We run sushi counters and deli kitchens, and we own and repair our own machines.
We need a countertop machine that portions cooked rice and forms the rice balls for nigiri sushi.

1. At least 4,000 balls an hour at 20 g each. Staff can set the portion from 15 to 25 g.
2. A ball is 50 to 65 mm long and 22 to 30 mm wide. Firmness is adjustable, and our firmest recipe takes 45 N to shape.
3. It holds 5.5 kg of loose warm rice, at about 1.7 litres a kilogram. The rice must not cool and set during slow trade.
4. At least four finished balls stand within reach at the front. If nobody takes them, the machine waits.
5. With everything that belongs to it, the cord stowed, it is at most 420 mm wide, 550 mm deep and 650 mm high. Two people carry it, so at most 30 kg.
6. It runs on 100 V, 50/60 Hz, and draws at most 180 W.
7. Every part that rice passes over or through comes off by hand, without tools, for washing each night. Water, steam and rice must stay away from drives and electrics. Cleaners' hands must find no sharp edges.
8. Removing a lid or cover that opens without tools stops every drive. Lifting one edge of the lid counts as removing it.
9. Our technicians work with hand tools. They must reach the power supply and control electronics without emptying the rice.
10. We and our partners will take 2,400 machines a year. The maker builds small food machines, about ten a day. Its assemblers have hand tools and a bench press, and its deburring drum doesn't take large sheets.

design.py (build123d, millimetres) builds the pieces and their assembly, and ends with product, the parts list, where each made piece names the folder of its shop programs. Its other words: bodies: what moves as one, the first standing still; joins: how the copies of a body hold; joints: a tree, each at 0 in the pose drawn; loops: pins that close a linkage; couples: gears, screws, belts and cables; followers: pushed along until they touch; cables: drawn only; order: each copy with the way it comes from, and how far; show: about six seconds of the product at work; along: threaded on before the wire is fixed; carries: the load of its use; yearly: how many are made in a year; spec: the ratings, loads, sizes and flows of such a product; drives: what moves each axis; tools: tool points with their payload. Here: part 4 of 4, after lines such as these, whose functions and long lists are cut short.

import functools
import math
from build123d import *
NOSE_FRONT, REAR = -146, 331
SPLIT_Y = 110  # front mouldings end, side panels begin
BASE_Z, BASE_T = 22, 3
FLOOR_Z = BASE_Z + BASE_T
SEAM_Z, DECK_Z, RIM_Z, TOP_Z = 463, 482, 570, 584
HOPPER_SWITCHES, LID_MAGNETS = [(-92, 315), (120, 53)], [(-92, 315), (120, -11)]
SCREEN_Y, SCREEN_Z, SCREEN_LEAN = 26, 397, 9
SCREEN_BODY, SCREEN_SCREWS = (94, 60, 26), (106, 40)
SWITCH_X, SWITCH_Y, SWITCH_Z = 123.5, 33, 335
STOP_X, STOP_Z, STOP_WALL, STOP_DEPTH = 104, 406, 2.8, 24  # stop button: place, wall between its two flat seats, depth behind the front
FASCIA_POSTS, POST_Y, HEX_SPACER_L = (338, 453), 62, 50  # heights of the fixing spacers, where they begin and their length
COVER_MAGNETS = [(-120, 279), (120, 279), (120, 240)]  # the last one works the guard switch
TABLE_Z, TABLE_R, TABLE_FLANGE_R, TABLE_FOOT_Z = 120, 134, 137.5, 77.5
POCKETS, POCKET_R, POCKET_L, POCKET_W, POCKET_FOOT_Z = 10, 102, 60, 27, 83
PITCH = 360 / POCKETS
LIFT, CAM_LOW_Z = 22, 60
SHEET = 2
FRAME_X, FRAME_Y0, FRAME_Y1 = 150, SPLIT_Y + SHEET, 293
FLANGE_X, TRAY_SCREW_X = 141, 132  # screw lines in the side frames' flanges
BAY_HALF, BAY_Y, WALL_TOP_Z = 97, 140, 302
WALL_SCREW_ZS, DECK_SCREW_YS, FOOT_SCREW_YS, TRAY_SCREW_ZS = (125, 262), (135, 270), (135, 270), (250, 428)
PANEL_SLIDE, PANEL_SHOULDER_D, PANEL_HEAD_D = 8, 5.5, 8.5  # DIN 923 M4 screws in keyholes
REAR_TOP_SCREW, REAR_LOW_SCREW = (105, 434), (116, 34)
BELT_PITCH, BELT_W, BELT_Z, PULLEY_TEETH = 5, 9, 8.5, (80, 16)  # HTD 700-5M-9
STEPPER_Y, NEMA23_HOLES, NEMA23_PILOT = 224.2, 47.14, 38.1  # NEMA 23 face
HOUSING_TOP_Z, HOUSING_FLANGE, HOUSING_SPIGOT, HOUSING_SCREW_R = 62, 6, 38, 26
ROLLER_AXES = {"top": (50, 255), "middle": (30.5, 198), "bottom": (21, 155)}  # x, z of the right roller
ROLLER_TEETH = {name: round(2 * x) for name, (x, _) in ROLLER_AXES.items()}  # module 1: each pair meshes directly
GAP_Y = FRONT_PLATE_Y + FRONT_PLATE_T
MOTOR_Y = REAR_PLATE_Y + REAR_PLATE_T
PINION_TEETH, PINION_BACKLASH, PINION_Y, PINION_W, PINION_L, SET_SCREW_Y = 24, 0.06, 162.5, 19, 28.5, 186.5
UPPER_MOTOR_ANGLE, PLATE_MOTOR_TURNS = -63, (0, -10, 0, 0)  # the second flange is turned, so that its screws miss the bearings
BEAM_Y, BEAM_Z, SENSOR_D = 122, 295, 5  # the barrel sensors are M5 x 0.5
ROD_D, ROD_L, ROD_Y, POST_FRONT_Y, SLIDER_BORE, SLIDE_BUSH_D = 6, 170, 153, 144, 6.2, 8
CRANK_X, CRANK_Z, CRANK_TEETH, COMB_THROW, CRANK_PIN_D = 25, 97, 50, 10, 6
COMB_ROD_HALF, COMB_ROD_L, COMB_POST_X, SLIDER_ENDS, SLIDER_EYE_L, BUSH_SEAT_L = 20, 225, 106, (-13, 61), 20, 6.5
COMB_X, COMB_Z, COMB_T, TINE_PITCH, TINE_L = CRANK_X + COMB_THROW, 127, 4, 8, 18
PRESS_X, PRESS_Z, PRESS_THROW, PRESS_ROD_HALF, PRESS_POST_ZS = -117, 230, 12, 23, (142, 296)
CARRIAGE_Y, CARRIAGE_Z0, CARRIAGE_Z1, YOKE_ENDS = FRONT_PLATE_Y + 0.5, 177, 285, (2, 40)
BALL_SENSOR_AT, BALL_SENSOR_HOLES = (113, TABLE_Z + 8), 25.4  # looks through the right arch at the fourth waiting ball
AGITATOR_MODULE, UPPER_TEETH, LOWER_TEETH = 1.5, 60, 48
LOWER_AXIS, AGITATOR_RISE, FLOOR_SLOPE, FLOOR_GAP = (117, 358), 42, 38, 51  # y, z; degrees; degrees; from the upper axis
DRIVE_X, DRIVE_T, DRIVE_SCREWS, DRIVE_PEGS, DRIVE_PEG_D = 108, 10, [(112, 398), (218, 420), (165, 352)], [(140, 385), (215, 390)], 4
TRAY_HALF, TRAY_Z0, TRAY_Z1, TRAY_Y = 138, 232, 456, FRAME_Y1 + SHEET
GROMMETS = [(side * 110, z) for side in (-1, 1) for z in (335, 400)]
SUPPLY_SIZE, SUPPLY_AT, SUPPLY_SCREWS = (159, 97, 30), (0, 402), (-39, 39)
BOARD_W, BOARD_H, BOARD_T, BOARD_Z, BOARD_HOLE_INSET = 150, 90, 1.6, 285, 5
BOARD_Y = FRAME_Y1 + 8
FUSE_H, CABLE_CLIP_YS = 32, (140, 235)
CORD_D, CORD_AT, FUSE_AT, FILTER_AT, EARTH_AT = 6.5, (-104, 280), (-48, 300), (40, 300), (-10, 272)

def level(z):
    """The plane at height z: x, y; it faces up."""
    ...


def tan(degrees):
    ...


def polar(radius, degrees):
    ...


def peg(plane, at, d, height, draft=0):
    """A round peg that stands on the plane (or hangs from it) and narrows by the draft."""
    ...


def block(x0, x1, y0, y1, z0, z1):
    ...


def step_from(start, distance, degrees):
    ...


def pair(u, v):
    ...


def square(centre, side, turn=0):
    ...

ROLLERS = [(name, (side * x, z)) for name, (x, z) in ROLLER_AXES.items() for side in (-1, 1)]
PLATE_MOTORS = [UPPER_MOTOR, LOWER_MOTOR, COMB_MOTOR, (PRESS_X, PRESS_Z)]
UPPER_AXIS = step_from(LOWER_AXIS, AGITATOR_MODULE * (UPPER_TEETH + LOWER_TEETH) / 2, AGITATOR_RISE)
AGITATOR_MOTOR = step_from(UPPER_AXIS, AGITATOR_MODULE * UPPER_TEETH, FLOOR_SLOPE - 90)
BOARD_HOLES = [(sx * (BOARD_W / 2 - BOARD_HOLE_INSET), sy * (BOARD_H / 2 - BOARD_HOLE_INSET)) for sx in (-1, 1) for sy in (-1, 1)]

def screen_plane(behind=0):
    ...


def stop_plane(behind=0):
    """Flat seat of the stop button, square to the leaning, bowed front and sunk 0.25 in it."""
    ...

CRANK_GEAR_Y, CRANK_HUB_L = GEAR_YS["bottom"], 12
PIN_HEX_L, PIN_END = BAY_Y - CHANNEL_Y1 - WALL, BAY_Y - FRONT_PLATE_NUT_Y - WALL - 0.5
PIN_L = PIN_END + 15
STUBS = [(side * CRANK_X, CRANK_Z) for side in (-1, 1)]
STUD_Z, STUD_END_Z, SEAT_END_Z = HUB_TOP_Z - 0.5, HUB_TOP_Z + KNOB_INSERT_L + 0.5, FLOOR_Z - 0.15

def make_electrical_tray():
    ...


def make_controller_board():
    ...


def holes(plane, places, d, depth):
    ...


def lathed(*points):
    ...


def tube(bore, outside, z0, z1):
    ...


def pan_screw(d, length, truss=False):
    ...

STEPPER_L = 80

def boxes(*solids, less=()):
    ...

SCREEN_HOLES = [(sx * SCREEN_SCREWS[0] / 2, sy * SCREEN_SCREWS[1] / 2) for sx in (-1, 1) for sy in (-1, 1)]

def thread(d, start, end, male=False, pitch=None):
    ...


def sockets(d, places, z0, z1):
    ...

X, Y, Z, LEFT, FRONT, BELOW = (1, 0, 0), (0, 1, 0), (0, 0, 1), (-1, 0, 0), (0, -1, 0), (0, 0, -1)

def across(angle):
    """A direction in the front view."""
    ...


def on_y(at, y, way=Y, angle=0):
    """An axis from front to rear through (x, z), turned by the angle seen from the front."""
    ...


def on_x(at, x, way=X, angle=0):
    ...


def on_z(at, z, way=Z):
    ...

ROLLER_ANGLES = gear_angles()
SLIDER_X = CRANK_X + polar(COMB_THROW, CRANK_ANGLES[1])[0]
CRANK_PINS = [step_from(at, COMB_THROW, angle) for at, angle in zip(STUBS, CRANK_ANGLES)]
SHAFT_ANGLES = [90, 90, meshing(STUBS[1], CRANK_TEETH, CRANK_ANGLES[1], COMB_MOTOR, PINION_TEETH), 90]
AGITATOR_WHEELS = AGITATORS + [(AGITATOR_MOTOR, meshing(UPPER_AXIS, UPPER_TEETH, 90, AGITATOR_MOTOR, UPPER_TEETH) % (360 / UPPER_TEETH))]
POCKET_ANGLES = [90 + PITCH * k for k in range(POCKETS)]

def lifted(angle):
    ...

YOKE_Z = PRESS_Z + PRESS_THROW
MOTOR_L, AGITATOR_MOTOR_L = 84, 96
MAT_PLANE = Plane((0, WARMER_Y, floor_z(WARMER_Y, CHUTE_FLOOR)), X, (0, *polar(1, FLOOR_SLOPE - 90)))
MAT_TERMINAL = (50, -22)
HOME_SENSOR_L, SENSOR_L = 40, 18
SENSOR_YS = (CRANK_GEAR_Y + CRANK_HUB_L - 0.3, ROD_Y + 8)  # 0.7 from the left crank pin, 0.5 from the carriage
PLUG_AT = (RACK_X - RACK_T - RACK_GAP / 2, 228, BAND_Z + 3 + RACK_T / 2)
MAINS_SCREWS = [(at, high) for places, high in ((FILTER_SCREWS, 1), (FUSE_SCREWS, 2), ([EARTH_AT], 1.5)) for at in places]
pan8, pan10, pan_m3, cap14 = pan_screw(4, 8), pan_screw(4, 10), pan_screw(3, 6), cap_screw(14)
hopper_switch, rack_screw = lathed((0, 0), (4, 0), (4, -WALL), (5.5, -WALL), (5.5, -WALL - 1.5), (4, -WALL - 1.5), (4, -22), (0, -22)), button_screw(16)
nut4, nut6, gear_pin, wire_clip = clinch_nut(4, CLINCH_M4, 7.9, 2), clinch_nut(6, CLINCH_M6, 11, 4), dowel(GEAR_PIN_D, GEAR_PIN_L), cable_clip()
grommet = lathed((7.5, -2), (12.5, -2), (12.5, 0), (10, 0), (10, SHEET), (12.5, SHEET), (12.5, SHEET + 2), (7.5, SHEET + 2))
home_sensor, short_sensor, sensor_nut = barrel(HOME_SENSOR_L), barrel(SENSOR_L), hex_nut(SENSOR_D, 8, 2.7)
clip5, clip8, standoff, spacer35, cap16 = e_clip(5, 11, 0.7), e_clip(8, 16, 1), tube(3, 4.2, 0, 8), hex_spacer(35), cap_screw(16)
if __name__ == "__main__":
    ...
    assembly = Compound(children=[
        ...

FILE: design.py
        on_x((BEAM_Y, BEAM_Z), BAY_HALF) * short_sensor,  # Rice sensor receiver-1
        *[on_x((BEAM_Y, BEAM_Z), side * (BAY_HALF + SHEET), (side, 0, 0)) * sensor_nut for side in (-1, 1)],  # Sensor nut
        on_y(BALL_SENSOR_AT, SPLIT_Y + SHEET, Y, 90) * boxes(block(-16, 16, -5.5, 5.5, 0, 20), block(-7.5, 7.5, -3.3, 3.3, -SHEET, 0), less=holes(level(0), pair(BALL_SENSOR_HOLES / 2, 0), 3, 6)),  # Ball sensor-1
        *[on_y((BALL_SENSOR_AT[0], BALL_SENSOR_AT[1] + side * BALL_SENSOR_HOLES / 2), SPLIT_Y, FRONT) * pan_m3 for side in (-1, 1)],  # Sensor screw
        on_y(COVER_MAGNETS[2], SPLIT_Y + 0.1) * short_sensor,  # Cover switch-1
        *[on_y(at, SPLIT_Y + SHEET) * sensor_nut for at in COVER_MAGNETS[2:]],  # Sensor nut
        *[on_z(at, DECK_Z) * hopper_switch for at in HOPPER_SWITCHES],  # Hopper switch
        # electrics
        make_electrical_tray(),  # Electrical tray-1
        *[on_y(at, FRAME_Y1, FRONT) * nut4 for at in pair(*REAR_TOP_SCREW)],  # Tray nut
        *[on_y(at, TRAY_Y) * pan8 for z in TRAY_SCREW_ZS for at in pair(TRAY_SCREW_X, z)],  # Tray screw
        *[on_y(at, TRAY_Y) * spacer35 for at in pair(*REAR_TOP_SCREW)],  # Rear spacer
        *[on_y(at, FRAME_Y1) * grommet for at in GROMMETS],  # Grommet
        on_y(SUPPLY_AT, TRAY_Y) * boxes(block(-SUPPLY_SIZE[0] / 2, SUPPLY_SIZE[0] / 2, -SUPPLY_SIZE[1] / 2, SUPPLY_SIZE[1] / 2, 0, SUPPLY_SIZE[2]), less=holes(level(0), [(x, 0) for x in SUPPLY_SCREWS], 3, 5)),  # Power supply-1
        *[on_y((SUPPLY_AT[0] + x, SUPPLY_AT[1]), FRAME_Y1, FRONT) * pan_screw(3, 5) for x in SUPPLY_SCREWS],  # Supply screw
        *[on_y((x, BOARD_Z + z), FRAME_Y1) * standoff for x, z in BOARD_HOLES],  # Board standoff
        on_y((0, BOARD_Z), BOARD_Y, Y, 180) * make_controller_board(),  # Controller board-1
        *[on_y((x, BOARD_Z + z), BOARD_Y + BOARD_T) * pan_m3 for x, z in BOARD_HOLES],  # Board screw
        on_z(FILTER_AT, FLOOR_Z) * boxes(block(-23, 23, -17.5, 17.5, 0, 29), block(-36, 36, -7, 7, 0, 1), less=holes(level(0), pair(30, 0), 4.5, 1)),  # Mains filter-1
        on_z(FUSE_AT, FLOOR_Z) * boxes(block(-16, 16, -9, 9, 0, FUSE_H), block(-7, 7, -20, 20, 0, 2), less=holes(level(0), [(0, -14), (0, 14)], 4.5, 2)),  # Mains terminal block-1
        *[on_z(at, FLOOR_Z + high) * pan8 for at, high in MAINS_SCREWS],  # Mains part screw
        on_z(EARTH_AT, FLOOR_Z + 1) * tube(4.3, 8, 0, 0.5),  # Earth lock washer-1
        on_z(EARTH_AT, FLOOR_Z) * boxes(block(-12, 12, -4, 4, 0, 1), block(-14, -7, -2, 2, 0, 4), block(7, 14, -2, 2, 0, 4), less=[peg(level(0), (0, 0), 4.3, 1)]),  # Earth terminal-1
        on_z(CORD_AT, BASE_Z) * lathed((5, -2), (9, -2), (9, 0), (7.5, 0), (7.5, BASE_T), (8, BASE_T), (7, BASE_T + 6), (CORD_D / 2, BASE_T + 6), (CORD_D / 2, 2)),  # Cord grip-1
        Pos(*PLUG_AT) * boxes(block(-5.5, 5.5, -18, 14, 0, 22), *[block(-3, 3, 14, 30, z, z + 1.5) for z in (4, 16.5)]),  # Mains plug-1
    ])


# ================================================================ product
def copies(name, *numbers):
    """The copies with these numbers, or the first so many."""
    return [f"{name}-{k}" for k in (numbers if len(numbers) > 1 else range(1, numbers[0] + 1))]


def made(material, finish, *names, **words):
    return {name: {"folder": name.lower().replace(" ", "_"), "material": material, "finish": finish, **words} for name in names}


def bought(article, *names, **words):
    return {name: {"bought": article, **words} for name in names}


def motor(article, name, grams, **words):
    return {**bought(article, name, grams=grams - 20, finish="dark grey paint", material="aluminium", **words), **bought(article, name + " shaft", grams=20, finish="steel", material="steel")}


def sensor_thread(length):
    return [thread(SENSOR_D, (0, 0, 0), (0, 0, length), male=True, pitch=0.5)]


def put(names, way=None, travel=20, **words):
    names = [names] if isinstance(names, str) else names
    return {"put": names, **({"from": list(way), "travel": travel} if way else {}), **words}


def group(name, *steps):
    return {"group": name, "steps": list(steps)}


def one_by_one(names, way, travel):
    return [put(name, way, travel) for name in names]


def frame_steps(name, inward, nut, on_web):
    """A side frame gets its nuts and goes on; nut is the number of its first."""
    nuts = [put(copies("Frame nut", nut + 2 * k, nut + 2 * k + 1), path=[[10 * v for v in way], [30 * v for v in inward]]) for k, way in enumerate((Y, Z, BELOW, FRONT))]
    return [group(f"{name} pan", put(f"{name} frame-1"), *nuts, put(on_web, inward, 30)), put(f"@{name} pan", (-inward[0], 0, 0), 40)]


def panel_steps(name, inward, screw):
    """A side panel gets its shoulder screws on the bench, is hung in the frame's keyholes and slid forward; screw is the number of its first."""
    six = range(screw, screw + 6)
    return [group(f"{name} side", put(f"{name} panel-1"), put(copies("Panel insert", *six), inward), put(copies("Panel screw", *six), inward)),
            put(f"@{name} side", path=[[0, PANEL_SLIDE, 0], [-40 * inward[0], 0, 0]])]


def joined(kind, these, those):
    return [[a, b, kind] for a, b in zip(these, [those] * len(these) if isinstance(those, str) else those)]


def hinge(name, at, axis):
    return {"name": name, "type": "hinge", "on": "frame", "moves": name, "at": list(at), "axis": list(axis)}


def slide(name, at, axis, reach, on="frame", **words):
    return {"name": name, "type": "slide", "on": on, "moves": name, "at": list(at), "axis": list(axis), "range": list(reach), **words}


def mesh(follows, drive, ratio, follower, driver):
    return {"follows": follows, "drive": drive, "ratio": ratio, "between": [follower, driver]}


def lead(d, finish, *corners, bend=4):
    """A cable on the frame along straight runs, bent at a radius of so many diameters."""
    points = [Vector(*corner) for corner in corners]
    ways = [(b - a).normalized() for a, b in zip(points, points[1:])]
    through = [(points[0], ways[0])]
    for corner, before, after in zip(points[1:], ways, ways[1:]):
        reach = bend * d * tan(before.get_angle(after) / 2)
        through += [(corner - before * reach, before), (corner + after * reach, after)]
    through.append((points[-1], ways[-1]))
    through = [spot for k, spot in enumerate(through) if k == 0 or (spot[0] - through[k - 1][0]).length > 0.5]
    return {"d": d, "finish": finish, "through": [["frame", [round(v, 1) for v in at], [round(v, 3) for v in way]] for at, way in through]}


def cord():
    """From the terminal block down through its grip, out under the rear, and in three loops into the lid rack."""
    middle, entry_z = PLUG_AT[0], FLOOR_Z + FUSE_H - 5
    corners = [(FUSE_AT[0] - 16, FUSE_AT[1], entry_z), (*CORD_AT, entry_z), (*CORD_AT, 3.5), (CORD_AT[0], REAR + 14, 3.5), (-118, REAR + 14, 120), (-168, REAR + 12, 175)]
    for x, top, splay, low, ends in ((middle, 313, -182, 180, 20), (middle, 305, -200, 190, 12), (middle, 297, -191, 202, 4)):
        corners += [(x - 4, 284 + ends, top - 75), (x, 274 + ends, top), (x, 94 - ends, top), (splay, 86 - ends, low + 45), (splay, 135, low), (splay, 235, low)]
    corners += [(-184, 280, 203), (-180, 280, 248), (-174, 180, 246), (middle - 2, 92, 226), (middle - 1, 96, PLUG_AT[2] + 11), (middle - 1, PLUG_AT[1] - 18, PLUG_AT[2] + 11)]
    return corners


WHITE, PALE, BLUE, NATURAL = "#eef2f0 plastic", "#cfdfe6 plastic", "#86b4dc plastic", "#f4f1e6 plastic"
POM, STAINLESS, FREE_STAINLESS, GALVANISED, ALUMINIUM = "acetal (POM)", "stainless steel 304", "stainless steel 303", "galvanised steel DX51D", "aluminium 6061-T6"
SIDES = ("left", "right")
ROLLER_JOINTS = [f"{name} roller {side}" for name in ROLLER_AXES for side in SIDES]
ROLLER_COPIES, GEAR_COPIES = ([f"{name.capitalize()} {what}-{k}" for name in ROLLER_AXES for k in (1, 2)] for what in ("roller", "gear"))
(OUTER_RINGS, INNER_RINGS), (TAIL_OUTER_RINGS, TAIL_INNER_RINGS), (JOINT_OUTER_RINGS, JOINT_INNER_RINGS) = (
    [copies(f"{name} bearing {ring} ring", count) for ring in ("outer", "inner")] for name, count in (("Roller", 6), ("Tail", 6), ("Joint", 4)))
GEAR_SHAFTS = [*copies("Joint shaft", 2), "Agitator motor shaft-1"]
PLATE_MOTOR_NAMES = ["Upper roller motor", "Bottom roller motor", "Comb motor", "Press motor"]
AGITATOR_GEARS = ["Large agitator gear-1", "Small agitator gear-1", "Large agitator gear-2"]
GEARMOTOR = "geared brushless motor 24 V {} W {}:1, with driver, {} and RS-485"

PLUG_Y, BOARD_FOOT, BOARD_TOP = BOARD_Y + BOARD_T + 3, BOARD_Z - BOARD_H / 2, BOARD_Z + BOARD_H / 2
MOTOR_PLUG_XS = {"press": -55, "bottom rollers": -33, "agitators": -11, "table": 11, "combs": 33, "upper rollers": 55}
LEFT_PLUG_ZS = {"press home": 256, "comb home": 270, "rice emitter": 283, "screen": 298, "hopper switch": 313}
RIGHT_PLUG_ZS = {"ball sensor": 256, "cover switch": 270, "rice receiver": 284, "warmer": 303}
FRONT_SWITCH_PLUG_X, SUPPLY_PLUG_X, SUPPLY_END, SUPPLY_Y = -46, 52, SUPPLY_AT[0] + SUPPLY_SIZE[0] / 2, TRAY_Y + 17


def motor_lead(name, *corners):
    return lead(4, "grey rubber", *corners, (MOTOR_PLUG_XS[name], PLUG_Y, BOARD_FOOT))


def from_socket(k, *corners):
    x, z = step_from(PLATE_MOTORS[k], 14, PLATE_MOTOR_TURNS[k] - 90)
    return (x, MOTOR_Y + MOTOR_L + 6, z), (x, PLUG_Y, z), *corners


def signal_lead(name, x, *corners, d=2.5):
    """Its last runs lie upright at x and then straight into its plug on the board's edge."""
    z = {**LEFT_PLUG_ZS, **RIGHT_PLUG_ZS}[name]
    return lead(d, "grey rubber", *corners, (x, PLUG_Y, z), (math.copysign(BOARD_W / 2, x), PLUG_Y, z))


def stop_tail(u, z):
    """From a terminal of the stop button to the rear, and up to this height."""
    start, back = (tuple(stop_plane(STOP_DEPTH + more).from_local_coords((u, 0))) for more in (0, 14))
    return [start, back, (back[0], back[1], z)]


def switch_wire(dz, *corners):
    """From a tab of the mains switch, past the agitator gears, through the right grommet."""
    x, z = GROMMETS[3]
    return lead(2.2, "black rubber", (SWITCH_X, SWITCH_Y + 17.1, SWITCH_Z + dz), (SWITCH_X, 60 - dz, SWITCH_Z + dz), (137 + dz * 0.3, 70 - dz, 376 + dz), (138, 100, z + dz), (138, 255, z + dz), (x, 278, z + dz), (x, SUPPLY_Y, z + dz), *corners)


product = {
    "name": "Nigiri sushi rice ball forming robot",
    "yearly": 2400,
    "pieces": {
        **made("PP", WHITE, "Lid", "Hopper shell", "Hopper liner", "Lower hopper", "Press hood"),
        **made("ABS V0", WHITE, "Top deck", "Fascia", "Right panel", "Left panel", "Base nose"),
        **made("ABS", PALE, "Front cover"),
        **made("PP", BLUE, "Turntable", "Centre knob", "Rear roller plate", "Front roller plate", "Top roller", "Middle roller", "Bottom roller", "Retainer"),
        **made(POM, BLUE, "Pocket bottom", "Left comb", "Right comb", "Upper agitator", "Lower agitator"),
        **made(POM, NATURAL, "Top gear", "Middle gear", "Bottom gear", "Crank gear", "Large agitator gear", "Small agitator gear", "Comb slider", "Press yoke", "Agitator bush"),
        **made("HDPE", WHITE, "Press mould", "Cam ring"),
        **made(GALVANISED, "zinc steel", "Base plate", "Belt guard", "Right frame", "Left frame", "Electrical tray"),
        **made("mild steel S235", "zinc steel", "Front flux rod"),
        **made("stainless steel 430", "stainless steel", "Food wall", "Rear panel"),
        **made(STAINLESS, "stainless steel", "Lid rack", "Press carriage", "Press arm", "Overload spring", "Flow comb"),
        **made("aluminium 5052-H32", "aluminium", "Warmer plate"),
        **made(ALUMINIUM, "aluminium", "Front gear plate", "Rear gear plate", "Drive plate", "Bearing housing", "Plate spacer", "Rod post"),
        **made(FREE_STAINLESS, "stainless steel", "Roller shaft", "Agitator core", "Joint shaft", "Stub axle", "Arm spacer"),
        **made(FREE_STAINLESS, "stainless steel", "Table shaft", threads=[thread(8, (0, 0, STUD_Z + 2.5), (0, 0, STUD_END_Z), male=True)]),
        **made(FREE_STAINLESS, "stainless steel", "Locating pin", threads=[thread(6, (0, 0, -2), (0, 0, -12), male=True), thread(5, (0, 0, PIN_END + 2), (0, 0, PIN_L), male=True)]),
        **made("steel C45", "blackened steel", "Pinion", "Press crank"),
        **made("FR4", "green plastic", "Controller board"),
        **bought("ISO7045 M4x8", "Deck screw", "Nose screw", "Guard screw", "Frame screw", "Wall screw", "Fascia screw", "Table motor screw with thread lock", "Hood screw", "Tray screw", finish="stainless steel"),
        **bought("stainless truss head screw JIS B 1111 M4x8", "Rear screw", material="stainless steel", finish="stainless steel", grams=1.6, threads=[thread(4, (0, 0, 0), (0, 0, -8), male=True)]),
        **bought("stainless shoulder screw DIN 923 M4x2", "Panel screw", material="stainless steel", finish="stainless steel", grams=2, threads=[thread(4, (0, 0, 0), (0, 0, -6), male=True)]),
        **bought("ISO7045 M4x8", "Mains part screw"),
        **bought("ISO7045 M4x10", "Pulley screw with thread lock"),
        **bought("ISO7045 M4x10", "Arm screw with thread lock", "Carriage screw with thread lock", finish="stainless steel"),
        **bought("ISO7045 M4x16", "Drive screw with thread lock"),
        **bought("ISO7380 M4x16", "Rack screw", finish="stainless steel"),
        **bought("ISO7045 M3x5", "Supply screw"),
        **bought("ISO7045 M3x6", "Screen screw", "Sensor screw", "Board screw"),
        # The socket screws and set screws, all on the drives, go in with thread lock.
        **bought("ISO4762 M4x12", "Housing screw"),
        **bought("ISO4762 M4x14", "Rear spacer screw", "Leg screw with thread lock", "Motor screw", "Post screw", "Agitator motor screw with thread lock"),
        **bought("ISO4762 M4x16", "Front spacer screw", finish="stainless steel"),
        **bought("ISO4026 M4x5", "Pulley set screw", "Hub set screw"),
        **bought("ISO4026 M4x6", "Rod set screw"),
        **bought("INSERT M4x6", "Fascia insert", "Nose insert", "Panel insert", "Mould insert", "Deck insert"),
        **bought("INSERT M8x12", "Knob insert"),
        **bought("CLINCH M4", "Base nut", "Frame nut", "Tray nut"),
        **bought("CLINCH M4", "Wall nut", finish="stainless steel"),  # the hardened kind, for stainless sheet
        **bought("CLINCH M6", "Foot nut"),
        **bought("MAGNET 10x3", "Cover magnet"),
        **bought("ISO2338 3x24", "Gear pin"),
        **bought("ISO2338 3x16", "Drive pin"),
        **bought("ISO2338 4x24", "Table pin"),
        **bought("ISO2338 4x12", "Leg pin"),
        **bought("grooved pin ISO 8745 6x24, knurled over half its length", "Comb crank pin", material="steel", finish="steel", grams=5),
        **bought("ISO2338 6x20", "Press crank pin"),
        **bought("DIN6799 5", "Axle clip"),
        **bought("DIN6799 8", "Gear clip"),
        **bought("DIN466 M5", "Thumb nut", finish="stainless steel"),
        **bought("ISO4035 M5x0.5", "Sensor nut"),
        **bought("STANDOFF M3x8", "Board standoff"),
        **bought("BEARING 6000", "Roller bearing outer ring", "Roller bearing inner ring"),
        **bought("BEARING 608", "Tail bearing outer ring", "Tail bearing inner ring"),
        **bought("flanged ball bearing F6800-2RS 10 x 19 x 5", "Joint bearing outer ring", material="bearing steel", finish="steel", grams=4),
        **bought("flanged ball bearing F6800-2RS 10 x 19 x 5", "Joint bearing inner ring", material="bearing steel", finish="steel", grams=2),
        **bought("BEARING 6002", "Table bearing outer ring", "Table bearing inner ring"),
        **bought("SWITCH rocker", "Mains switch", finish="#b01828 plastic"),
        **bought("latching stop button for a 16 mm hole, red 30 mm head on a yellow collar, turned to release, positively opening contact", "Stop button", material="PA6", finish="#d0141e plastic", grams=18,
                 threads=[thread(16, (0, 0, 0), (0, 0, -12), male=True, pitch=1)]),
        **bought("ring nut M16x1 of the stop button", "Stop nut", material="PA6", finish="black plastic", grams=0.5, threads=[thread(16, (0, 0, -3), (0, 0, 0), pitch=1)]),
        **bought("stainless knurled screw DIN 653 M4x10", "Thumb screw", material="stainless steel", finish="stainless steel", grams=6, threads=[thread(4, (0, 0, 0), (0, 0, -10), male=True)]),
        **bought("stainless hexagon spacer M4x50, male and female", "Fascia spacer", material="stainless steel", finish="stainless steel", grams=16,
                 threads=[thread(4, (0, 0, 0), (0, 0, -6), male=True), thread(4, (0, 0, HEX_SPACER_L), (0, 0, HEX_SPACER_L - 10))]),
        **bought("stainless hexagon spacer M4x35, male and female", "Rear spacer", material="stainless steel", finish="stainless steel", grams=11, threads=[thread(4, (0, 0, 0), (0, 0, -6), male=True), thread(4, (0, 0, 35), (0, 0, 25))]),
        **bought("hardened ground stainless shaft 6 h6 x 170", "Guide rod", material="stainless steel", finish="stainless steel", grams=38),
        **bought("hardened ground stainless shaft 6 h6 x 225", "Comb rod", material="stainless steel", finish="stainless steel", grams=50),
        **bought("flanged polymer plain bearing 6 x 8 x 7", "Slide bush", "Comb bush", material="acetal", finish="dark grey plastic", grams=0.3),
        **bought("rotary shaft lip seal 12 x 22 x 4 FKM", "Lip seal", material="rubber FKM", finish="black rubber", grams=2),
        **bought("rotary shaft lip seal 18 x 26 x 4 FKM", "Joint seal", material="rubber FKM", finish="black rubber", grams=2),
        **bought("V-ring seal V-20 FKM", "V ring", material="rubber FKM", finish="black rubber", grams=2),
        **bought("parallel key DIN 6885 A 4x4x10", "Pulley key", material="steel", finish="steel", grams=1),
        **bought("shaft end washer 4.3 x 16 x 1.5", "Pulley washer", material="steel", finish="zinc steel", grams=2),
        **bought("timing pulley HTD 5M 80 teeth, bore 12 with keyway", "Table pulley", material="aluminium", finish="aluminium", grams=240),
        **bought("timing pulley HTD 5M 16 teeth, bore 8", "Motor pulley", material="aluminium", finish="aluminium", grams=13, threads=[thread(4, (4, 0, BELT_Z + BELT_W / 2), (10, 0, BELT_Z + BELT_W / 2))]),
        **bought("toothed belt HTD 700-5M-9", "Table belt", material="rubber", finish="black rubber", grams=25),
        **bought("rubber foot 30 x 22 with M6 stud", "Rubber foot", material="rubber", finish="black rubber", grams=22, threads=[thread(6, (0, 0, 0), (0, 0, 7), male=True)]),
        **bought("rubber grommet for a 20 mm hole", "Grommet", material="rubber", finish="black rubber", grams=2),
        **bought("insulating boot for a 19 x 13 rocker switch", "Switch boot", material="silicone rubber", finish="black rubber", grams=1.5),
        **bought("self-adhesive wire saddle 14 high", "Cable clip", material="PA6", finish="white plastic", grams=2),
        **bought("serrated lock washer DIN 6798 A 4.3", "Earth lock washer", material="spring steel", finish="zinc steel", grams=0.2),
        **bought("magnet 10 x 8, sealed in a barbed plastic sleeve 12 x 8", "Lid magnet", material="neodymium", finish="white plastic", grams=5),
        **bought("annealed soft iron core rod 8 x 83, nickel plated", "Flux rod", material="steel", finish="steel", grams=33),
        **motor(GEARMOTOR.format(20, 30, "encoder"), "Upper roller motor", 750),
        **motor(GEARMOTOR.format(20, 20, "encoder"), "Bottom roller motor", 750),
        **motor(GEARMOTOR.format(20, 15, "encoder"), "Comb motor", 750),
        **motor(GEARMOTOR.format(20, 25, "encoder"), "Press motor", 750),
        **motor(GEARMOTOR.format(30, 100, "absolute multi-turn encoder"), "Agitator motor", 950),  # parks at every second turn, where both joint slots stand upright
        **motor("closed-loop stepper motor NEMA 23, 1.2 N m, 24 V 2 A, with driver, index encoder and RS-485", "Table motor", 850, threads=sockets(4, square((0, 0), NEMA23_HOLES), 0, -8)),
        **bought("touch screen panel 3.8 inch, 24 V 3 W, RS-485", "Touch screen", material="ABS", finish="#221f20 plastic", grams=170, threads=sockets(3, SCREEN_HOLES, 0, 4)),
        **bought("touch screen panel 3.8 inch, 24 V 3 W, RS-485", "Screen glass", material="glass", finish="#514a4c plastic", grams=10),
        **bought("enclosed power supply 100 V AC to 24 V 6.5 A 150 W", "Power supply", material="aluminium", finish="aluminium", grams=480, threads=sockets(3, [(x, 0) for x in SUPPLY_SCREWS], 0, 5)),
        **bought("mains filter 250 V 3 A", "Mains filter", material="steel", finish="zinc steel", grams=75),
        **bought("mains terminal block 250 V, three ways, with fuse 5x20 T3.15 A in the live way", "Mains terminal block", material="PA6", finish="black plastic", grams=25),
        **bought("earth terminal, double crimp lug M4", "Earth terminal", material="copper", finish="tin", grams=2),
        **bought("cord grip (strain relief bushing) for a 6.5 mm cord and a 15 mm hole", "Cord grip", material="PA6", finish="black plastic", grams=2),
        **bought("two-pin mains plug 125 V 7 A", "Mains plug", material="PVC", finish="black plastic", grams=20),
        **bought("silicone heating mat 24 V 40 W with thermistor, thermostat and thermal fuse", "Warmer mat", material="silicone", finish="#b5482f plastic", grams=30),
        **bought("inductive proximity sensor M5x0.5, 24 V, range 1.5 mm", "Home sensor", material="stainless steel", finish="stainless steel", grams=6, threads=sensor_thread(HOME_SENSOR_L)),
        **bought("through-beam light sensor M5x0.5, emitter, 24 V", "Rice sensor emitter", material="stainless steel", finish="stainless steel", grams=2.5, threads=sensor_thread(SENSOR_L)),
        **bought("through-beam light sensor M5x0.5, receiver, 24 V", "Rice sensor receiver", material="stainless steel", finish="stainless steel", grams=2.5, threads=sensor_thread(SENSOR_L)),
        **bought("reed guard switch M5x0.5, 24 V 0.5 A", "Cover switch", material="stainless steel", finish="stainless steel", grams=2.5, threads=sensor_thread(SENSOR_L)),
        **bought("reflective light sensor 24 V, range 150 mm, with background suppression", "Ball sensor", material="PBT", finish="black plastic", grams=12, threads=sockets(3, pair(BALL_SENSOR_HOLES / 2, 0), 0, 6)),
        **bought("reed guard switch 24 V 0.5 A, with collar", "Hopper switch", material="ABS", finish="white plastic", grams=3),
    },
    "bodies": {
        "frame": ["Base plate-1"],
        "table": ["Turntable-1", "Centre knob-1", "Knob insert-1", "Table shaft-1", "Table pin-1", "V ring-1", *copies("Table bearing inner ring", 2), "Pulley key-1", "Table pulley-1", "Pulley washer-1", "Pulley screw with thread lock-1"],
        "table motor": ["Table motor shaft-1", "Motor pulley-1", "Pulley set screw-1"],
        **{f"pocket bottom {k}": [f"Pocket bottom-{k}"] for k in range(1, POCKETS + 1)},
        **{name: [f"Roller shaft-{k + 1}", f"Drive pin-{k + 1}", ROLLER_COPIES[k], GEAR_COPIES[k], INNER_RINGS[k], TAIL_INNER_RINGS[k]] for k, name in enumerate(ROLLER_JOINTS)},
        **{name.lower(): [f"{name} shaft-1", f"Pinion-{k}", f"Hub set screw-{k}"] for k, name in enumerate(PLATE_MOTOR_NAMES[:3], 1)},
        **{f"{side} comb crank": [f"Crank gear-{k}", f"Comb crank pin-{k}"] for k, side in enumerate(SIDES, 1)},
        **{f"{side} comb": [f"Comb slider-{k}", *copies("Comb bush", 2 * k - 1, 2 * k), f"{side.capitalize()} comb-1"] for k, side in enumerate(SIDES, 1)},
        "press crank": ["Press motor shaft-1", "Press crank-1", "Press crank pin-1", "Hub set screw-4"],
        # The yoke pushes the carriage through two springs, which give only over 72 N; friction on the rods takes 17 to 24 N of that, and leaves 48 N or more for the rice.
        "press": ["Press carriage-1", *copies("Carriage screw with thread lock", 2), "Press yoke-1", *copies("Slide bush", 4), *copies("Overload spring", 2), *copies("Arm spacer", 2), "Press arm-1", *copies("Arm screw with thread lock", 2),
                  "Press mould-1", *copies("Mould insert", 2), *copies("Thumb screw", 2)],
        "upper agitator": ["Upper agitator-1", "Agitator core-1", "Joint shaft-1", *JOINT_INNER_RINGS[::2], AGITATOR_GEARS[0], "Gear pin-1", "Gear clip-1"],
        "lower agitator": ["Lower agitator-1", "Agitator core-2", "Joint shaft-2", *JOINT_INNER_RINGS[1::2], AGITATOR_GEARS[1], "Gear pin-2", "Gear clip-2"],
        "agitator motor": ["Agitator motor shaft-1", AGITATOR_GEARS[2], "Gear pin-3", "Gear clip-3"],
        "lid": ["Lid-1", *copies("Lid magnet", 2)],
        "front cover": ["Front cover-1", *copies("Cover magnet", 3)],
    },
    "joins": [
        ["Hopper liner-1", "Hopper shell-1", "weld"],  # a stepped hot plate melts the level faces at the rim and at the neck, which seals the hollow wall
        ["Hopper shell-1", "Top deck-1", "rests"], ["Lower hopper-1", "Top deck-1", "rests"], ["Cam ring-1", "Base nose-1", "rests"], ["Mains plug-1", "Lid rack-1", "rests"],
        *joined("press", copies("Lid magnet", 2), "Lid-1"), *joined("glue", copies("Cover magnet", 3), "Front cover-1"),
        *joined("glue", [*copies("Hopper switch", 2), "Warmer plate-1"], "Top deck-1"), ["Stop button-1", "Fascia-1", "glue"],  # bedded in silicone, which seals them
        *joined("press", copies("Base nut", 15) + copies("Foot nut", 4), "Base plate-1"), *joined("press", copies("Frame nut", 18), ["Right frame-1"] * 8 + ["Left frame-1"] * 10),
        *joined("press", copies("Wall nut", 2), "Food wall-1"), *joined("press", copies("Tray nut", 2), "Electrical tray-1"),
        *joined("press", copies("Fascia insert", 4), "Fascia-1"), *joined("press", copies("Nose insert", 4), "Base nose-1"), *joined("press", copies("Mould insert", 2), "Press mould-1"),
        *joined("press", copies("Panel insert", 12), ["Right panel-1"] * 6 + ["Left panel-1"] * 6), ["Knob insert-1", "Centre knob-1", "press"], *joined("press", copies("Deck insert", 3), "Top deck-1"),
        *joined("press", OUTER_RINGS, "Front gear plate-1"), *joined("press", INNER_RINGS + TAIL_INNER_RINGS, copies("Roller shaft", 6) * 2),
        *joined("press", JOINT_OUTER_RINGS, "Drive plate-1"), *joined("press", JOINT_INNER_RINGS, copies("Joint shaft", 2) * 2), *joined("press", copies("Joint seal", 2), "Top deck-1"),
        *joined("press", copies("Lip seal", 6), "Front gear plate-1"), *joined("press", copies("Drive pin", 6), copies("Roller shaft", 6)),
        *joined("press", copies("Table bearing outer ring", 2), "Bearing housing-1"),
        *joined("press", [*copies("Table bearing inner ring", 2), "Table pin-1"], "Table shaft-1"),
        ["V ring-1", "Table shaft-1", "press"], ["Switch boot-1", "Mains switch-1", "press"],
        *joined("press", copies("Gear pin", 3), GEAR_SHAFTS), *joined("glue", copies("Cable clip", 2), "Right frame-1"),
        *joined("press", copies("Stub axle", 2) + copies("Leg pin", 2), "Rear gear plate-1"), *joined("press", copies("Comb crank pin", 2), copies("Crank gear", 2)), ["Press crank pin-1", "Press crank-1", "press"],
        *joined("press", copies("Slide bush", 4), "Press carriage-1"), *joined("press", copies("Comb bush", 4), ["Comb slider-1"] * 2 + ["Comb slider-2"] * 2), *joined("press", copies("Board standoff", 4), "Electrical tray-1"),
        *joined("snap", copies("Axle clip", 2), copies("Stub axle", 2)), *joined("snap", copies("Gear clip", 3), GEAR_SHAFTS),
        ["Upper agitator-1", "Agitator core-1", "overmould"], ["Lower agitator-1", "Agitator core-2", "overmould"],
        ["Screen glass-1", "Touch screen-1", "glue"], ["Warmer mat-1", "Warmer plate-1", "glue"], ["Mains switch-1", "Fascia-1", "snap"], ["Cord grip-1", "Base plate-1", "snap"], *joined("snap", copies("Grommet", 4), "Electrical tray-1"),
    ],
    "joints": [
        hinge("table", (0, 0, HOUSING_TOP_Z), Z), hinge("table motor", (0, STEPPER_Y, FLOOR_Z), Z),
        *[slide(f"pocket bottom {k}", (*polar(POCKET_R, angle), TABLE_Z - LIFT), Z, (-LIFT, 0) if lifted(angle) else (0, LIFT), on="table", lifts_off=True) for k, angle in enumerate(POCKET_ANGLES, 1)],
        *[hinge(name, (x, GAP_Y, z), Y) for name, (_, (x, z)) in zip(ROLLER_JOINTS, ROLLERS)],
        *[hinge(name, (x, MOTOR_Y, z), Y) for name, (x, z) in zip(["upper roller motor", "bottom roller motor", "comb motor", "press crank"], PLATE_MOTORS)],
        *[hinge(f"{side} comb crank", (x, CRANK_GEAR_Y + 6, z), Y) for side, (x, z) in zip(SIDES, STUBS)],
        *[slide(f"{side} comb", (way * SLIDER_X, ROD_Y, CRANK_Z), (-way, 0, 0), (0, 2 * COMB_THROW)) for side, way in zip(SIDES, (-1, 1))],
        slide("press", (PRESS_X, ROD_Y, PRESS_Z), BELOW, (0, 2 * PRESS_THROW)),
        hinge("upper agitator", (0, *UPPER_AXIS), LEFT), hinge("lower agitator", (0, *LOWER_AXIS), LEFT), hinge("agitator motor", (DRIVE_X, *AGITATOR_MOTOR), LEFT),
        slide("lid", (0, 150, RIM_Z), Z, (0, 120), loose=True),
        slide("front cover", (0, 60, 200), FRONT, (0, 260), loose=True),
    ],
    "loops": [
        *[{"between": [f"{side} comb", f"{side} comb crank"], "type": "slot", "at": [x, ROD_Y, z], "axis": list(Y), "along": list(Z)} for side, (x, z) in zip(SIDES, CRANK_PINS)],
        {"between": ["press", "press crank"], "type": "slot", "at": [PRESS_X, ROD_Y, YOKE_Z], "axis": list(Y), "along": list(X)},
    ],
    "couples": [
        {"follows": "table motor", "drive": "table", "between": ["Motor pulley-1", "Table pulley-1"], "belt": "Table belt-1"},
        mesh("top roller right", "top roller left", -1, "Top gear-2", "Top gear-1"),
        mesh("upper roller motor", "top roller right", -ROLLER_TEETH["top"] / PINION_TEETH, "Pinion-1", "Top gear-2"),
        mesh("bottom roller right", "bottom roller left", -1, "Bottom gear-2", "Bottom gear-1"),
        mesh("bottom roller motor", "bottom roller left", -ROLLER_TEETH["bottom"] / PINION_TEETH, "Pinion-2", "Bottom gear-1"),
        mesh("middle roller left", "bottom roller motor", -PINION_TEETH / ROLLER_TEETH["middle"], "Middle gear-1", "Pinion-2"),
        mesh("middle roller right", "middle roller left", -1, "Middle gear-2", "Middle gear-1"),
        mesh("left comb crank", "right comb crank", -1, "Crank gear-1", "Crank gear-2"),
        mesh("comb motor", "right comb crank", -CRANK_TEETH / PINION_TEETH, "Pinion-3", "Crank gear-2"),
        mesh("lower agitator", "upper agitator", -UPPER_TEETH / LOWER_TEETH, AGITATOR_GEARS[1], AGITATOR_GEARS[0]),
        mesh("agitator motor", "upper agitator", -1, AGITATOR_GEARS[2], AGITATOR_GEARS[0]),
    ],
    "followers": [{"joint": f"pocket bottom {k}", "between": [f"Pocket bottom-{k}", "Cam ring-1"], "toward": -1} for k in range(1, POCKETS + 1)],
    # The gearmotors run at 3,000 rpm and limit their own torque; the table makes its 36 degree step in 0.25 s.
    "drives": [
        {"joint": joint, "by": [f"{name}-1", f"{name} shaft-1"], "rated": rated, "peak": peak, "speed": speed, "brake": False} for joint, name, rated, peak, speed in (
            ("upper agitator", "Agitator motor", 4, 6, 180), ("top roller left", "Upper roller motor", 3, 5, 144), ("bottom roller left", "Bottom roller motor", 1, 2, 480),
            ("right comb crank", "Comb motor", 1, 2, 570), ("press crank", "Press motor", 1.2, 2, 720), ("table", "Table motor", 3, 5, 240))],
    "tools": [{"on": "Pocket bottom-6", "at": [0, -POCKET_R, TABLE_Z], "payload_kg": 0.025}],

    # Mains, 100 V 1.8 A: plug, cord, fused terminal block, filter, mains switch in the live core, power supply; earth on the base plate and at the supply.
    # 24 V 6.5 A from the power supply to the controller board, which makes 5 V 0.1 A for its logic.
    # The two wires to the mains switch are double-insulated, and run in clips along the right frame.
    # Motor rail, 24 V, about 3 A and 5.9 A at most, through a shunt, a MOSFET and the guard relay in series. Both need the chain of stop button, cover switch and two hopper switches:
    # pressing the button, taking off the front cover or the upper hopper, or lifting an edge of the lid, cuts all six motors twice. The relay closes without current and the MOSFET ramps up after it;
    # the controller reads the voltage behind each, and won't start with either stuck. It holds the warmer off while the shunt shows over 4.5 A.
    # Each motor has its driver and encoder built in, and one four-core lead (24 V behind a 3 A fuse, 0 V, RS-485) to the board's lower edge; none has a brake.
    # Left edge, 24 V 0.2 A: press and comb home sensors, rice beam emitter, touch screen (RS-485), rear hopper switch. Upper edge: front hopper switch, through the stop button.
    # Right edge: ball sensor, cover switch, rice beam receiver, warmer mat (24 V 1.7 A through a 3 A fuse and a MOSFET) and its thermistor; the last two pairs are drawn as one lead each
    "cables": [
        lead(CORD_D, "black rubber", *cord(), bend=3.2),
        lead(2.2, "green rubber", *[tuple(Vector(PLUG_AT) + Vector(3.5, y, z)) for y, z in ((14, 10.5), (40, 10.5), (40, -50))]),  # the plug's own earth lead, for the socket's earth screw
        *[lead(2.2, finish, (FUSE_AT[0] + 10, FUSE_AT[1] + way * 5, FLOOR_Z + FUSE_H), (FUSE_AT[0] + 10, FUSE_AT[1] + way * 5, 70), (FILTER_AT[0] - 16, FILTER_AT[1] + way * 8, 70),
               (FILTER_AT[0] - 16, FILTER_AT[1] + way * 8, FLOOR_Z + 29)) for way, finish in ((1, "black rubber"), (-1, "white rubber"))],
        lead(2.2, "green rubber", (FUSE_AT[0] + 11, FUSE_AT[1] - 9, FLOOR_Z + 12), (FUSE_AT[0] + 11, EARTH_AT[1], FLOOR_Z + 2), (EARTH_AT[0] - 14, EARTH_AT[1], FLOOR_Z + 2)),
        lead(2.2, "green rubber", (EARTH_AT[0] + 14, EARTH_AT[1], FLOOR_Z + 2), (100, EARTH_AT[1], FLOOR_Z + 2), (128, 300, 50), (128, 318, 100), (128, 318, 378), (SUPPLY_END, 318, 378)),
        lead(2.2, "white rubber", (FILTER_AT[0] + 16, FILTER_AT[1] - 8, FLOOR_Z + 29), (FILTER_AT[0] + 16, FILTER_AT[1] - 8, 64), (133, 312, 64), (133, 318, 388), (SUPPLY_END, 318, 388)),
        switch_wire(-3.5, (138, SUPPLY_Y, 396.5), (138, 318, 70), (FILTER_AT[0] + 16, FILTER_AT[1] + 8, 70), (FILTER_AT[0] + 16, FILTER_AT[1] + 8, FLOOR_Z + 29)),
        switch_wire(3.5, (SUPPLY_END, SUPPLY_Y, 403.5)),
        *[lead(2.6, finish, (SUPPLY_END, SUPPLY_Y, z), (x, SUPPLY_Y, z), (x, PLUG_Y, low), (SUPPLY_PLUG_X + dx, PLUG_Y, low), (SUPPLY_PLUG_X + dx, PLUG_Y, BOARD_TOP - 7))
          for finish, z, x, low, dx in (("red rubber", 368, 91, 346, -2.5), ("black rubber", 363, 96, 341, 2.5))],
        motor_lead("press", *from_socket(3, (-55, PLUG_Y, PRESS_Z - 14))),
        motor_lead("bottom rollers", *from_socket(1, (-33, PLUG_Y, 195))),
        motor_lead("agitators", *[(x, *step_from(AGITATOR_MOTOR, 14, FLOOR_SLOPE - 90)) for x in (DRIVE_X - AGITATOR_MOTOR_L - 6, -11)], (-11, 262, 205), (-11, PLUG_Y, 205)),
        motor_lead("table", (0, STEPPER_Y + 14, FLOOR_Z + STEPPER_L + 6), (0, STEPPER_Y + 14, 135), (11, PLUG_Y, 160)),
        motor_lead("combs", *from_socket(2, (33, PLUG_Y, 150))),
        motor_lead("upper rollers", *from_socket(0, (55, PLUG_Y, 215))),
        signal_lead("press home", -90, (PRESS_X, SENSOR_YS[1] + HOME_SENSOR_L, CARRIAGE_Z0 + 1), (PRESS_X, 314, CARRIAGE_Z0 + 1), (-90, 314, 228)),
        signal_lead("comb home", -100, (-COMB_X, SENSOR_YS[0] + HOME_SENSOR_L, CRANK_Z), (-COMB_X, 262, CRANK_Z), (-100, 320, 115), (-100, 320, 240)),
        signal_lead("rice emitter", -110, (-BAY_HALF - SENSOR_L, BEAM_Y, BEAM_Z), (-127, BEAM_Y, BEAM_Z), (-127, 130, 325), (-110, 260, 335), (-110, 308, 335)),
        signal_lead("screen", -101, tuple(screen_plane(18).from_local_coords((-SCREEN_BODY[0] / 2, 0))), (-126, SCREEN_Y + 18, 394), (-126, 230, 400), (-110, 275, 400), (-110, 313, 400), (-101, 313, 350), d=3.5),
        signal_lead("hopper switch", HOPPER_SWITCHES[0][0], *[(*HOPPER_SWITCHES[0], z) for z in (DECK_Z - 22, 350)]),
        lead(2.5, "grey rubber", *stop_tail(4, 425), *[(*HOPPER_SWITCHES[1], z) for z in (440, DECK_Z - 22)]),
        lead(2.5, "grey rubber", *stop_tail(-4, 445), (-114, 58, 445), (-114, 235, 445), (-110, 272, 404), (-110, PLUG_Y + 2, 404), (-85, PLUG_Y, 404), (-85, PLUG_Y, 344),
             (FRONT_SWITCH_PLUG_X, PLUG_Y, 344), (FRONT_SWITCH_PLUG_X, PLUG_Y, BOARD_TOP)),
        signal_lead("ball sensor", 92, (BALL_SENSOR_AT[0], SPLIT_Y + SHEET + 20, BALL_SENSOR_AT[1]), (BALL_SENSOR_AT[0], 144, BALL_SENSOR_AT[1]), (120, 170, BALL_SENSOR_AT[1] + 4), (120, PLUG_Y, BALL_SENSOR_AT[1] + 4), (92, PLUG_Y, 200)),
        signal_lead("cover switch", 100, (120, SPLIT_Y + SENSOR_L, 240), (120, 200, 240), (118, 260, 215), (118, PLUG_Y, 215), (100, PLUG_Y, 240)),
        signal_lead("rice receiver", 108, (BAY_HALF + SENSOR_L, BEAM_Y, BEAM_Z), (128, BEAM_Y, BEAM_Z), (130, 140, 262), (126, 260, 222), (126, PLUG_Y, 222), (108, PLUG_Y, 250)),
        *[lead(2.6, finish, *[tuple(MAT_PLANE.from_local_coords((MAT_TERMINAL[0] + way * 2, MAT_TERMINAL[1], z))) for z in (4.5, 17)], (84 + way * 2, 274, 358), (110 + way * 2, 284, 335), (110 + way * 2, 318, 335),
               (110 + way * 2, PLUG_Y, RIGHT_PLUG_ZS["warmer"] - way * 2), (BOARD_W / 2 - 4, PLUG_Y, RIGHT_PLUG_ZS["warmer"] - way * 2)) for way, finish in ((-1, "red rubber"), (1, "white rubber"))],
    ],
    "order": [
        put("Base plate-1"), put(copies("Base nut", 4) + copies("Foot nut", 4), Z), put(copies("Base nut", *range(5, 14)), BELOW), put(copies("Base nut", 14, 15), FRONT),
        put(copies("Rubber foot", 4), BELOW), put("Cord grip-1", BELOW),
        # Each shaft with two pressed bearings goes into the first while a tube backs its inner ring through the empty second seat.
        # The second bearing follows under a sleeve that bears on both its rings, with the shaft's other end on the anvil.
        group("table spindle", put("Bearing housing-1"), put(["Table bearing outer ring-2", "Table bearing inner ring-2"], Z), put("Table shaft-1", Z, 60),
              put(["Table bearing outer ring-1", "Table bearing inner ring-1"], BELOW, 25), put("Pulley key-1", path=[[4, 0, 0], [0, 0, -20]])),
        put("@table spindle", Z, 30), put(copies("Housing screw", 4), Z),
        group("table drive", put(["Table motor-1", "Table motor shaft-1"]), put("Motor pulley-1", BELOW), put("Pulley set screw-1", X)),
        put("@table drive", Z, 30), put(copies("Table motor screw with thread lock", 4), BELOW),
        put("Mains filter-1", Z), put("Mains terminal block-1", Z), put("Earth terminal-1", Z), put("Earth lock washer-1", Z), put(copies("Mains part screw", 5), Z),
        group("nose", put("Base nose-1"), put(copies("Nose insert", 4), BELOW)), put("@nose", Z, 90), put(copies("Nose screw", 4), BELOW), put("V ring-1", Z, 40), put("Table pin-1", X, 30),
        group("gear unit",
              put("Front gear plate-1"), put(copies("Lip seal", 6), Y), *[put([OUTER_RINGS[k], INNER_RINGS[k]], Y) for k in range(6)], put(copies("Roller shaft", 6), FRONT, 60),
              *[put(f"Drive pin-{k}", across(ROLLER_ANGLES[at]), 15) for k, (_, at) in enumerate(ROLLERS, 1)],
              *one_by_one(GEAR_COPIES[:2] + GEAR_COPIES[4:] + GEAR_COPIES[2:4], Y, 45), put(copies("Plate spacer", 3), Y, 50),
              *[put(list(rings), Y) for rings in zip(TAIL_OUTER_RINGS, TAIL_INNER_RINGS)],
              group("rear plate", put("Rear gear plate-1"), put(copies("Stub axle", 2), FRONT), put(copies("Leg pin", 2), BELOW)),
              put("@rear plate", Y, 40), put(copies("Rear spacer screw", 3), Y),
              *[step for k in (1, 2) for step in (group(f"comb crank {k}", put(f"Crank gear-{k}"), put(f"Comb crank pin-{k}", FRONT)), put(f"@comb crank {k}", FRONT, 40))], put(copies("Axle clip", 2), BELOW, 10),
              *[step for k, name in enumerate(PLATE_MOTOR_NAMES[:3], 1) for step in (
                  group(name, put([f"{name}-1", f"{name} shaft-1"]), put(f"Pinion-{k}", FRONT, 35), put(f"Hub set screw-{k}", across(SHAFT_ANGLES[k - 1]), 10)), put(f"@{name}", Y, 40))],
              put(["Press motor-1", "Press motor shaft-1"], Y, 40), put(copies("Motor screw", 16), Y),
              group("crank", put("Press crank-1"), put("Press crank pin-1", FRONT)), put("@crank", FRONT, 50), put("Hub set screw-4", Z, 15),
              group("comb slide", put("Comb rod-1"),
                    *[step for k, ways in ((1, (X, LEFT)), (2, (LEFT, X))) for step in (
                        group(f"slider {k}", put(f"Comb slider-{k}"), *[put(bush, way, 10) for bush, way in zip(copies("Comb bush", 2 * k - 1, 2 * k), ways)]), put(f"@slider {k}", X, COMB_ROD_L))],
                    put("Comb rod-2", X, COMB_ROD_L), put(copies("Rod post", 1, 2), LEFT), put(copies("Rod post", 3, 4), X), put(copies("Rod set screw", 4), FRONT)),
              put("@comb slide", FRONT, 50),
              group("press slide", put("Press carriage-1"), put(copies("Arm spacer", 2), FRONT), put(copies("Carriage screw with thread lock", 2), Y),
                    put(copies("Slide bush", 1, 2), Z, 10), put(copies("Slide bush", 3, 4), BELOW, 10), put("Press yoke-1", Y), put(copies("Overload spring", 2), Y),
                    put(copies("Guide rod", 2), Z, 160), put(copies("Rod post", 5, 6), BELOW), put(copies("Rod post", 7, 8), Z), put(copies("Rod set screw", 5, 6, 7, 8), FRONT)),
              put("@press slide", FRONT, 50), put(copies("Post screw", 8), Y), put(copies("Home sensor", 2), Y, 45), put(copies("Sensor nut", 2), Y, 30),
              group("wall", put("Food wall-1"), put(copies("Wall nut", 2), Y, 35), put("Rice sensor emitter-1", LEFT), put("Rice sensor receiver-1", X), put("Cover switch-1", Y),
                    put("Sensor nut-3", LEFT), put("Sensor nut-4", X), put("Sensor nut-5", Y), put("Ball sensor-1", Y), put(copies("Sensor screw", 2), FRONT)),
              put("@wall", FRONT, 70), put(copies("Front spacer screw", 3), FRONT), put(copies("Locating pin", 2), FRONT)),
        put("@gear unit", Z, 120), put(copies("Leg screw with thread lock", 2), BELOW),
        put("Table pulley-1", BELOW), put("Pulley washer-1", BELOW), put("Pulley screw with thread lock-1", BELOW),
        put("Table belt-1", in_place="wound"),  # an endless belt, slipped on with the motor slid forward in its slots
        put("Belt guard-1", BELOW), put(copies("Guard screw", 4), BELOW),
        *frame_steps("Right", LEFT, 1, copies("Cable clip", 2)), *frame_steps("Left", X, 9, copies("Frame nut", 17, 18)), put(copies("Frame screw", 4), BELOW), put(copies("Wall screw", 4), FRONT),
        group("control panel", put("Fascia-1"), put(copies("Fascia insert", 4), Y), put(["Touch screen-1", "Screen glass-1"], tuple(screen_plane().z_dir), 40),
              put(copies("Screen screw", 4), tuple(-screen_plane().z_dir)), put("Mains switch-1", FRONT, 30), put("Switch boot-1", Y, 70), put("Stop button-1", tuple(stop_plane().z_dir), 40), put("Stop nut-1", tuple(-stop_plane().z_dir), 40), put(copies("Fascia spacer", 4), Y)),
        put("@control panel", FRONT, 60), put(copies("Fascia screw", 4), Y, 200),
        group("deck", put("Top deck-1"), put(copies("Hopper switch", 2), BELOW), put(copies("Deck insert", 3), X), put(copies("Joint seal", 2), X),
              group("warmer", put("Warmer plate-1"), put("Warmer mat-1", tuple(MAT_PLANE.z_dir), 10)), put("@warmer", path=[list(MAT_PLANE.z_dir * -6), [0, 0, 130]]),
              group("agitator drive", put("Drive plate-1"), *[put([JOINT_OUTER_RINGS[k], JOINT_INNER_RINGS[k]], LEFT) for k in (0, 1)], put(copies("Joint shaft", 2), LEFT, 30),
                    *[put([JOINT_OUTER_RINGS[k], JOINT_INNER_RINGS[k]], X, 25) for k in (2, 3)],
                    put(["Agitator motor-1", "Agitator motor shaft-1"], LEFT, 30), put(copies("Agitator motor screw with thread lock", 4), LEFT),
                    *[put(f"Gear pin-{k}", (0, *polar(1, angle)), 25) for k, (_, angle) in enumerate(AGITATOR_WHEELS, 1)]),
              put("@agitator drive", X, 160), put(copies("Drive screw with thread lock", 3), X), *one_by_one(AGITATOR_GEARS, X, 20),
              *[put(f"Gear clip-{k}", (0, *polar(1, angle + 180)), 10) for k, (_, angle) in enumerate(AGITATOR_WHEELS, 1)]),
        put("@deck", Z, 190), put(copies("Deck screw", 4), Z, 30),
        group("tray", put("Electrical tray-1"), put(copies("Tray nut", 2), FRONT), put(copies("Board standoff", 4), FRONT), put(copies("Grommet", 4), Y), put("Power supply-1", Y), put(copies("Supply screw", 2), FRONT),
              put("Controller board-1", Y), put(copies("Board screw", 4), Y), put(copies("Rear spacer", 2), Y)),
        put("@tray", Y, 60), put(copies("Tray screw", 4), Y),
        # With the rear panel and the rack off, the side panels slide back and lift away from the service windows.
        *panel_steps("Right", LEFT, 1), *panel_steps("Left", X, 7), put("Rear panel-1", Y), put(copies("Rear screw", 4), Y), put("Lid rack-1", LEFT), put(copies("Rack screw", 2), LEFT, 40),
        # The food parts go in last. All come out by hand for washing, but for the press arm and its hood, which are screwed on and wiped.
        put("Cam ring-1", path=[[0, 0, 46], [0, -280, 0]]), put("Turntable-1", path=[[0, 0, 25], [0, -58, 0], [0, 0, 16], [0, -245, 0]]),
        group("knob", put("Centre knob-1"), put("Knob insert-1", BELOW)), put("@knob", Z, 35), put(copies("Pocket bottom", POCKETS), Z, 65),
        put("Press arm-1", FRONT, 30), put(copies("Arm screw with thread lock", 2), FRONT), put("Press hood-1", FRONT, 40), put(copies("Hood screw", 2), FRONT),
        *one_by_one(["Left comb-1", "Right comb-1", "Rear roller plate-1", *ROLLER_COPIES, "Front roller plate-1"], FRONT, 90), put(copies("Thumb nut", 2), FRONT),
        group("mould", put("Press mould-1"), put(copies("Mould insert", 2), Z)), put("@mould", path=[[0, 0, -4], [0, -60, 0]]), put(copies("Thumb screw", 2), Z),
        group("cover", put("Front cover-1"), put(copies("Cover magnet", 3), Y)), put("@cover", FRONT, 260),
        group("feed hopper", put("Lower hopper-1"),
              group("agitator pair", put("Retainer-1"), put(copies("Agitator bush", 2), X),
                    *[step for k, name in ((1, "Upper"), (2, "Lower")) for step in (
                        group(f"{name} shaft", put(f"Agitator core-{k}"), put(f"{name} agitator-1", LEFT, 210)),  # the sleeve is moulded over the core, not slid on
                        put(f"@{name} shaft", path=[[12, 0, 0], [0, *polar(120, AGITATOR_RISE + 180 * (k - 1))]]))],
                    put(copies("Agitator bush", 3, 4), X, 40), put("Retainer-2", X, 40)),
              put("@agitator pair", Z, 170), put("Flow comb-1", Z, 75)),
        put("@feed hopper", Z, 190),
        group("upper hopper", put("Hopper shell-1"), put(["Flux rod-1", "Front flux rod-1"], Z, 90), put("Hopper liner-1", Z, 100)), put("@upper hopper", Z),
        group("top", put("Lid-1"), put(copies("Lid magnet", 2), BELOW)), put("@top", Z), put("Mains plug-1", Z, 60),
    ],
    "show": [
        {"move": {"lid": 120, "front cover": 260}, "seconds": 0.8},
        *[step for k in (1, 2, 3) for step in (
            {"move": {"upper agitator": 120 * k, "top roller left": 35 * k, "bottom roller left": 150 * k, "press crank": 360 * k}, "seconds": 0.6},
            {"move": {"right comb crank": 360 * k - 180}, "seconds": 0.25},
            {"move": {"table": PITCH * k}, "seconds": 0.4},
            {"move": {"right comb crank": 360 * k}, "seconds": 0.25})],
        {"move": {"lid": 0, "front cover": 0}, "seconds": 0.8},
    ],
    "carries": [{"on": ["Lower hopper-1", "Hopper liner-1"], "newtons": 54}],
    "spec": {"size": [350, 477, 584], "grams": 25000, "volts": 100, "watts": 180, "hot": {"Warmer mat-1": 65},
             "work": [{"drive": "press crank", "by": "motor", "out": "press", "travel": 2 * PRESS_THROW, "newtons": 45, "rated": 1200},
                      {"drive": "right comb crank", "by": "motor", "out": "right comb", "travel": 2 * COMB_THROW, "newtons": 30, "rated": 1000}]},
}
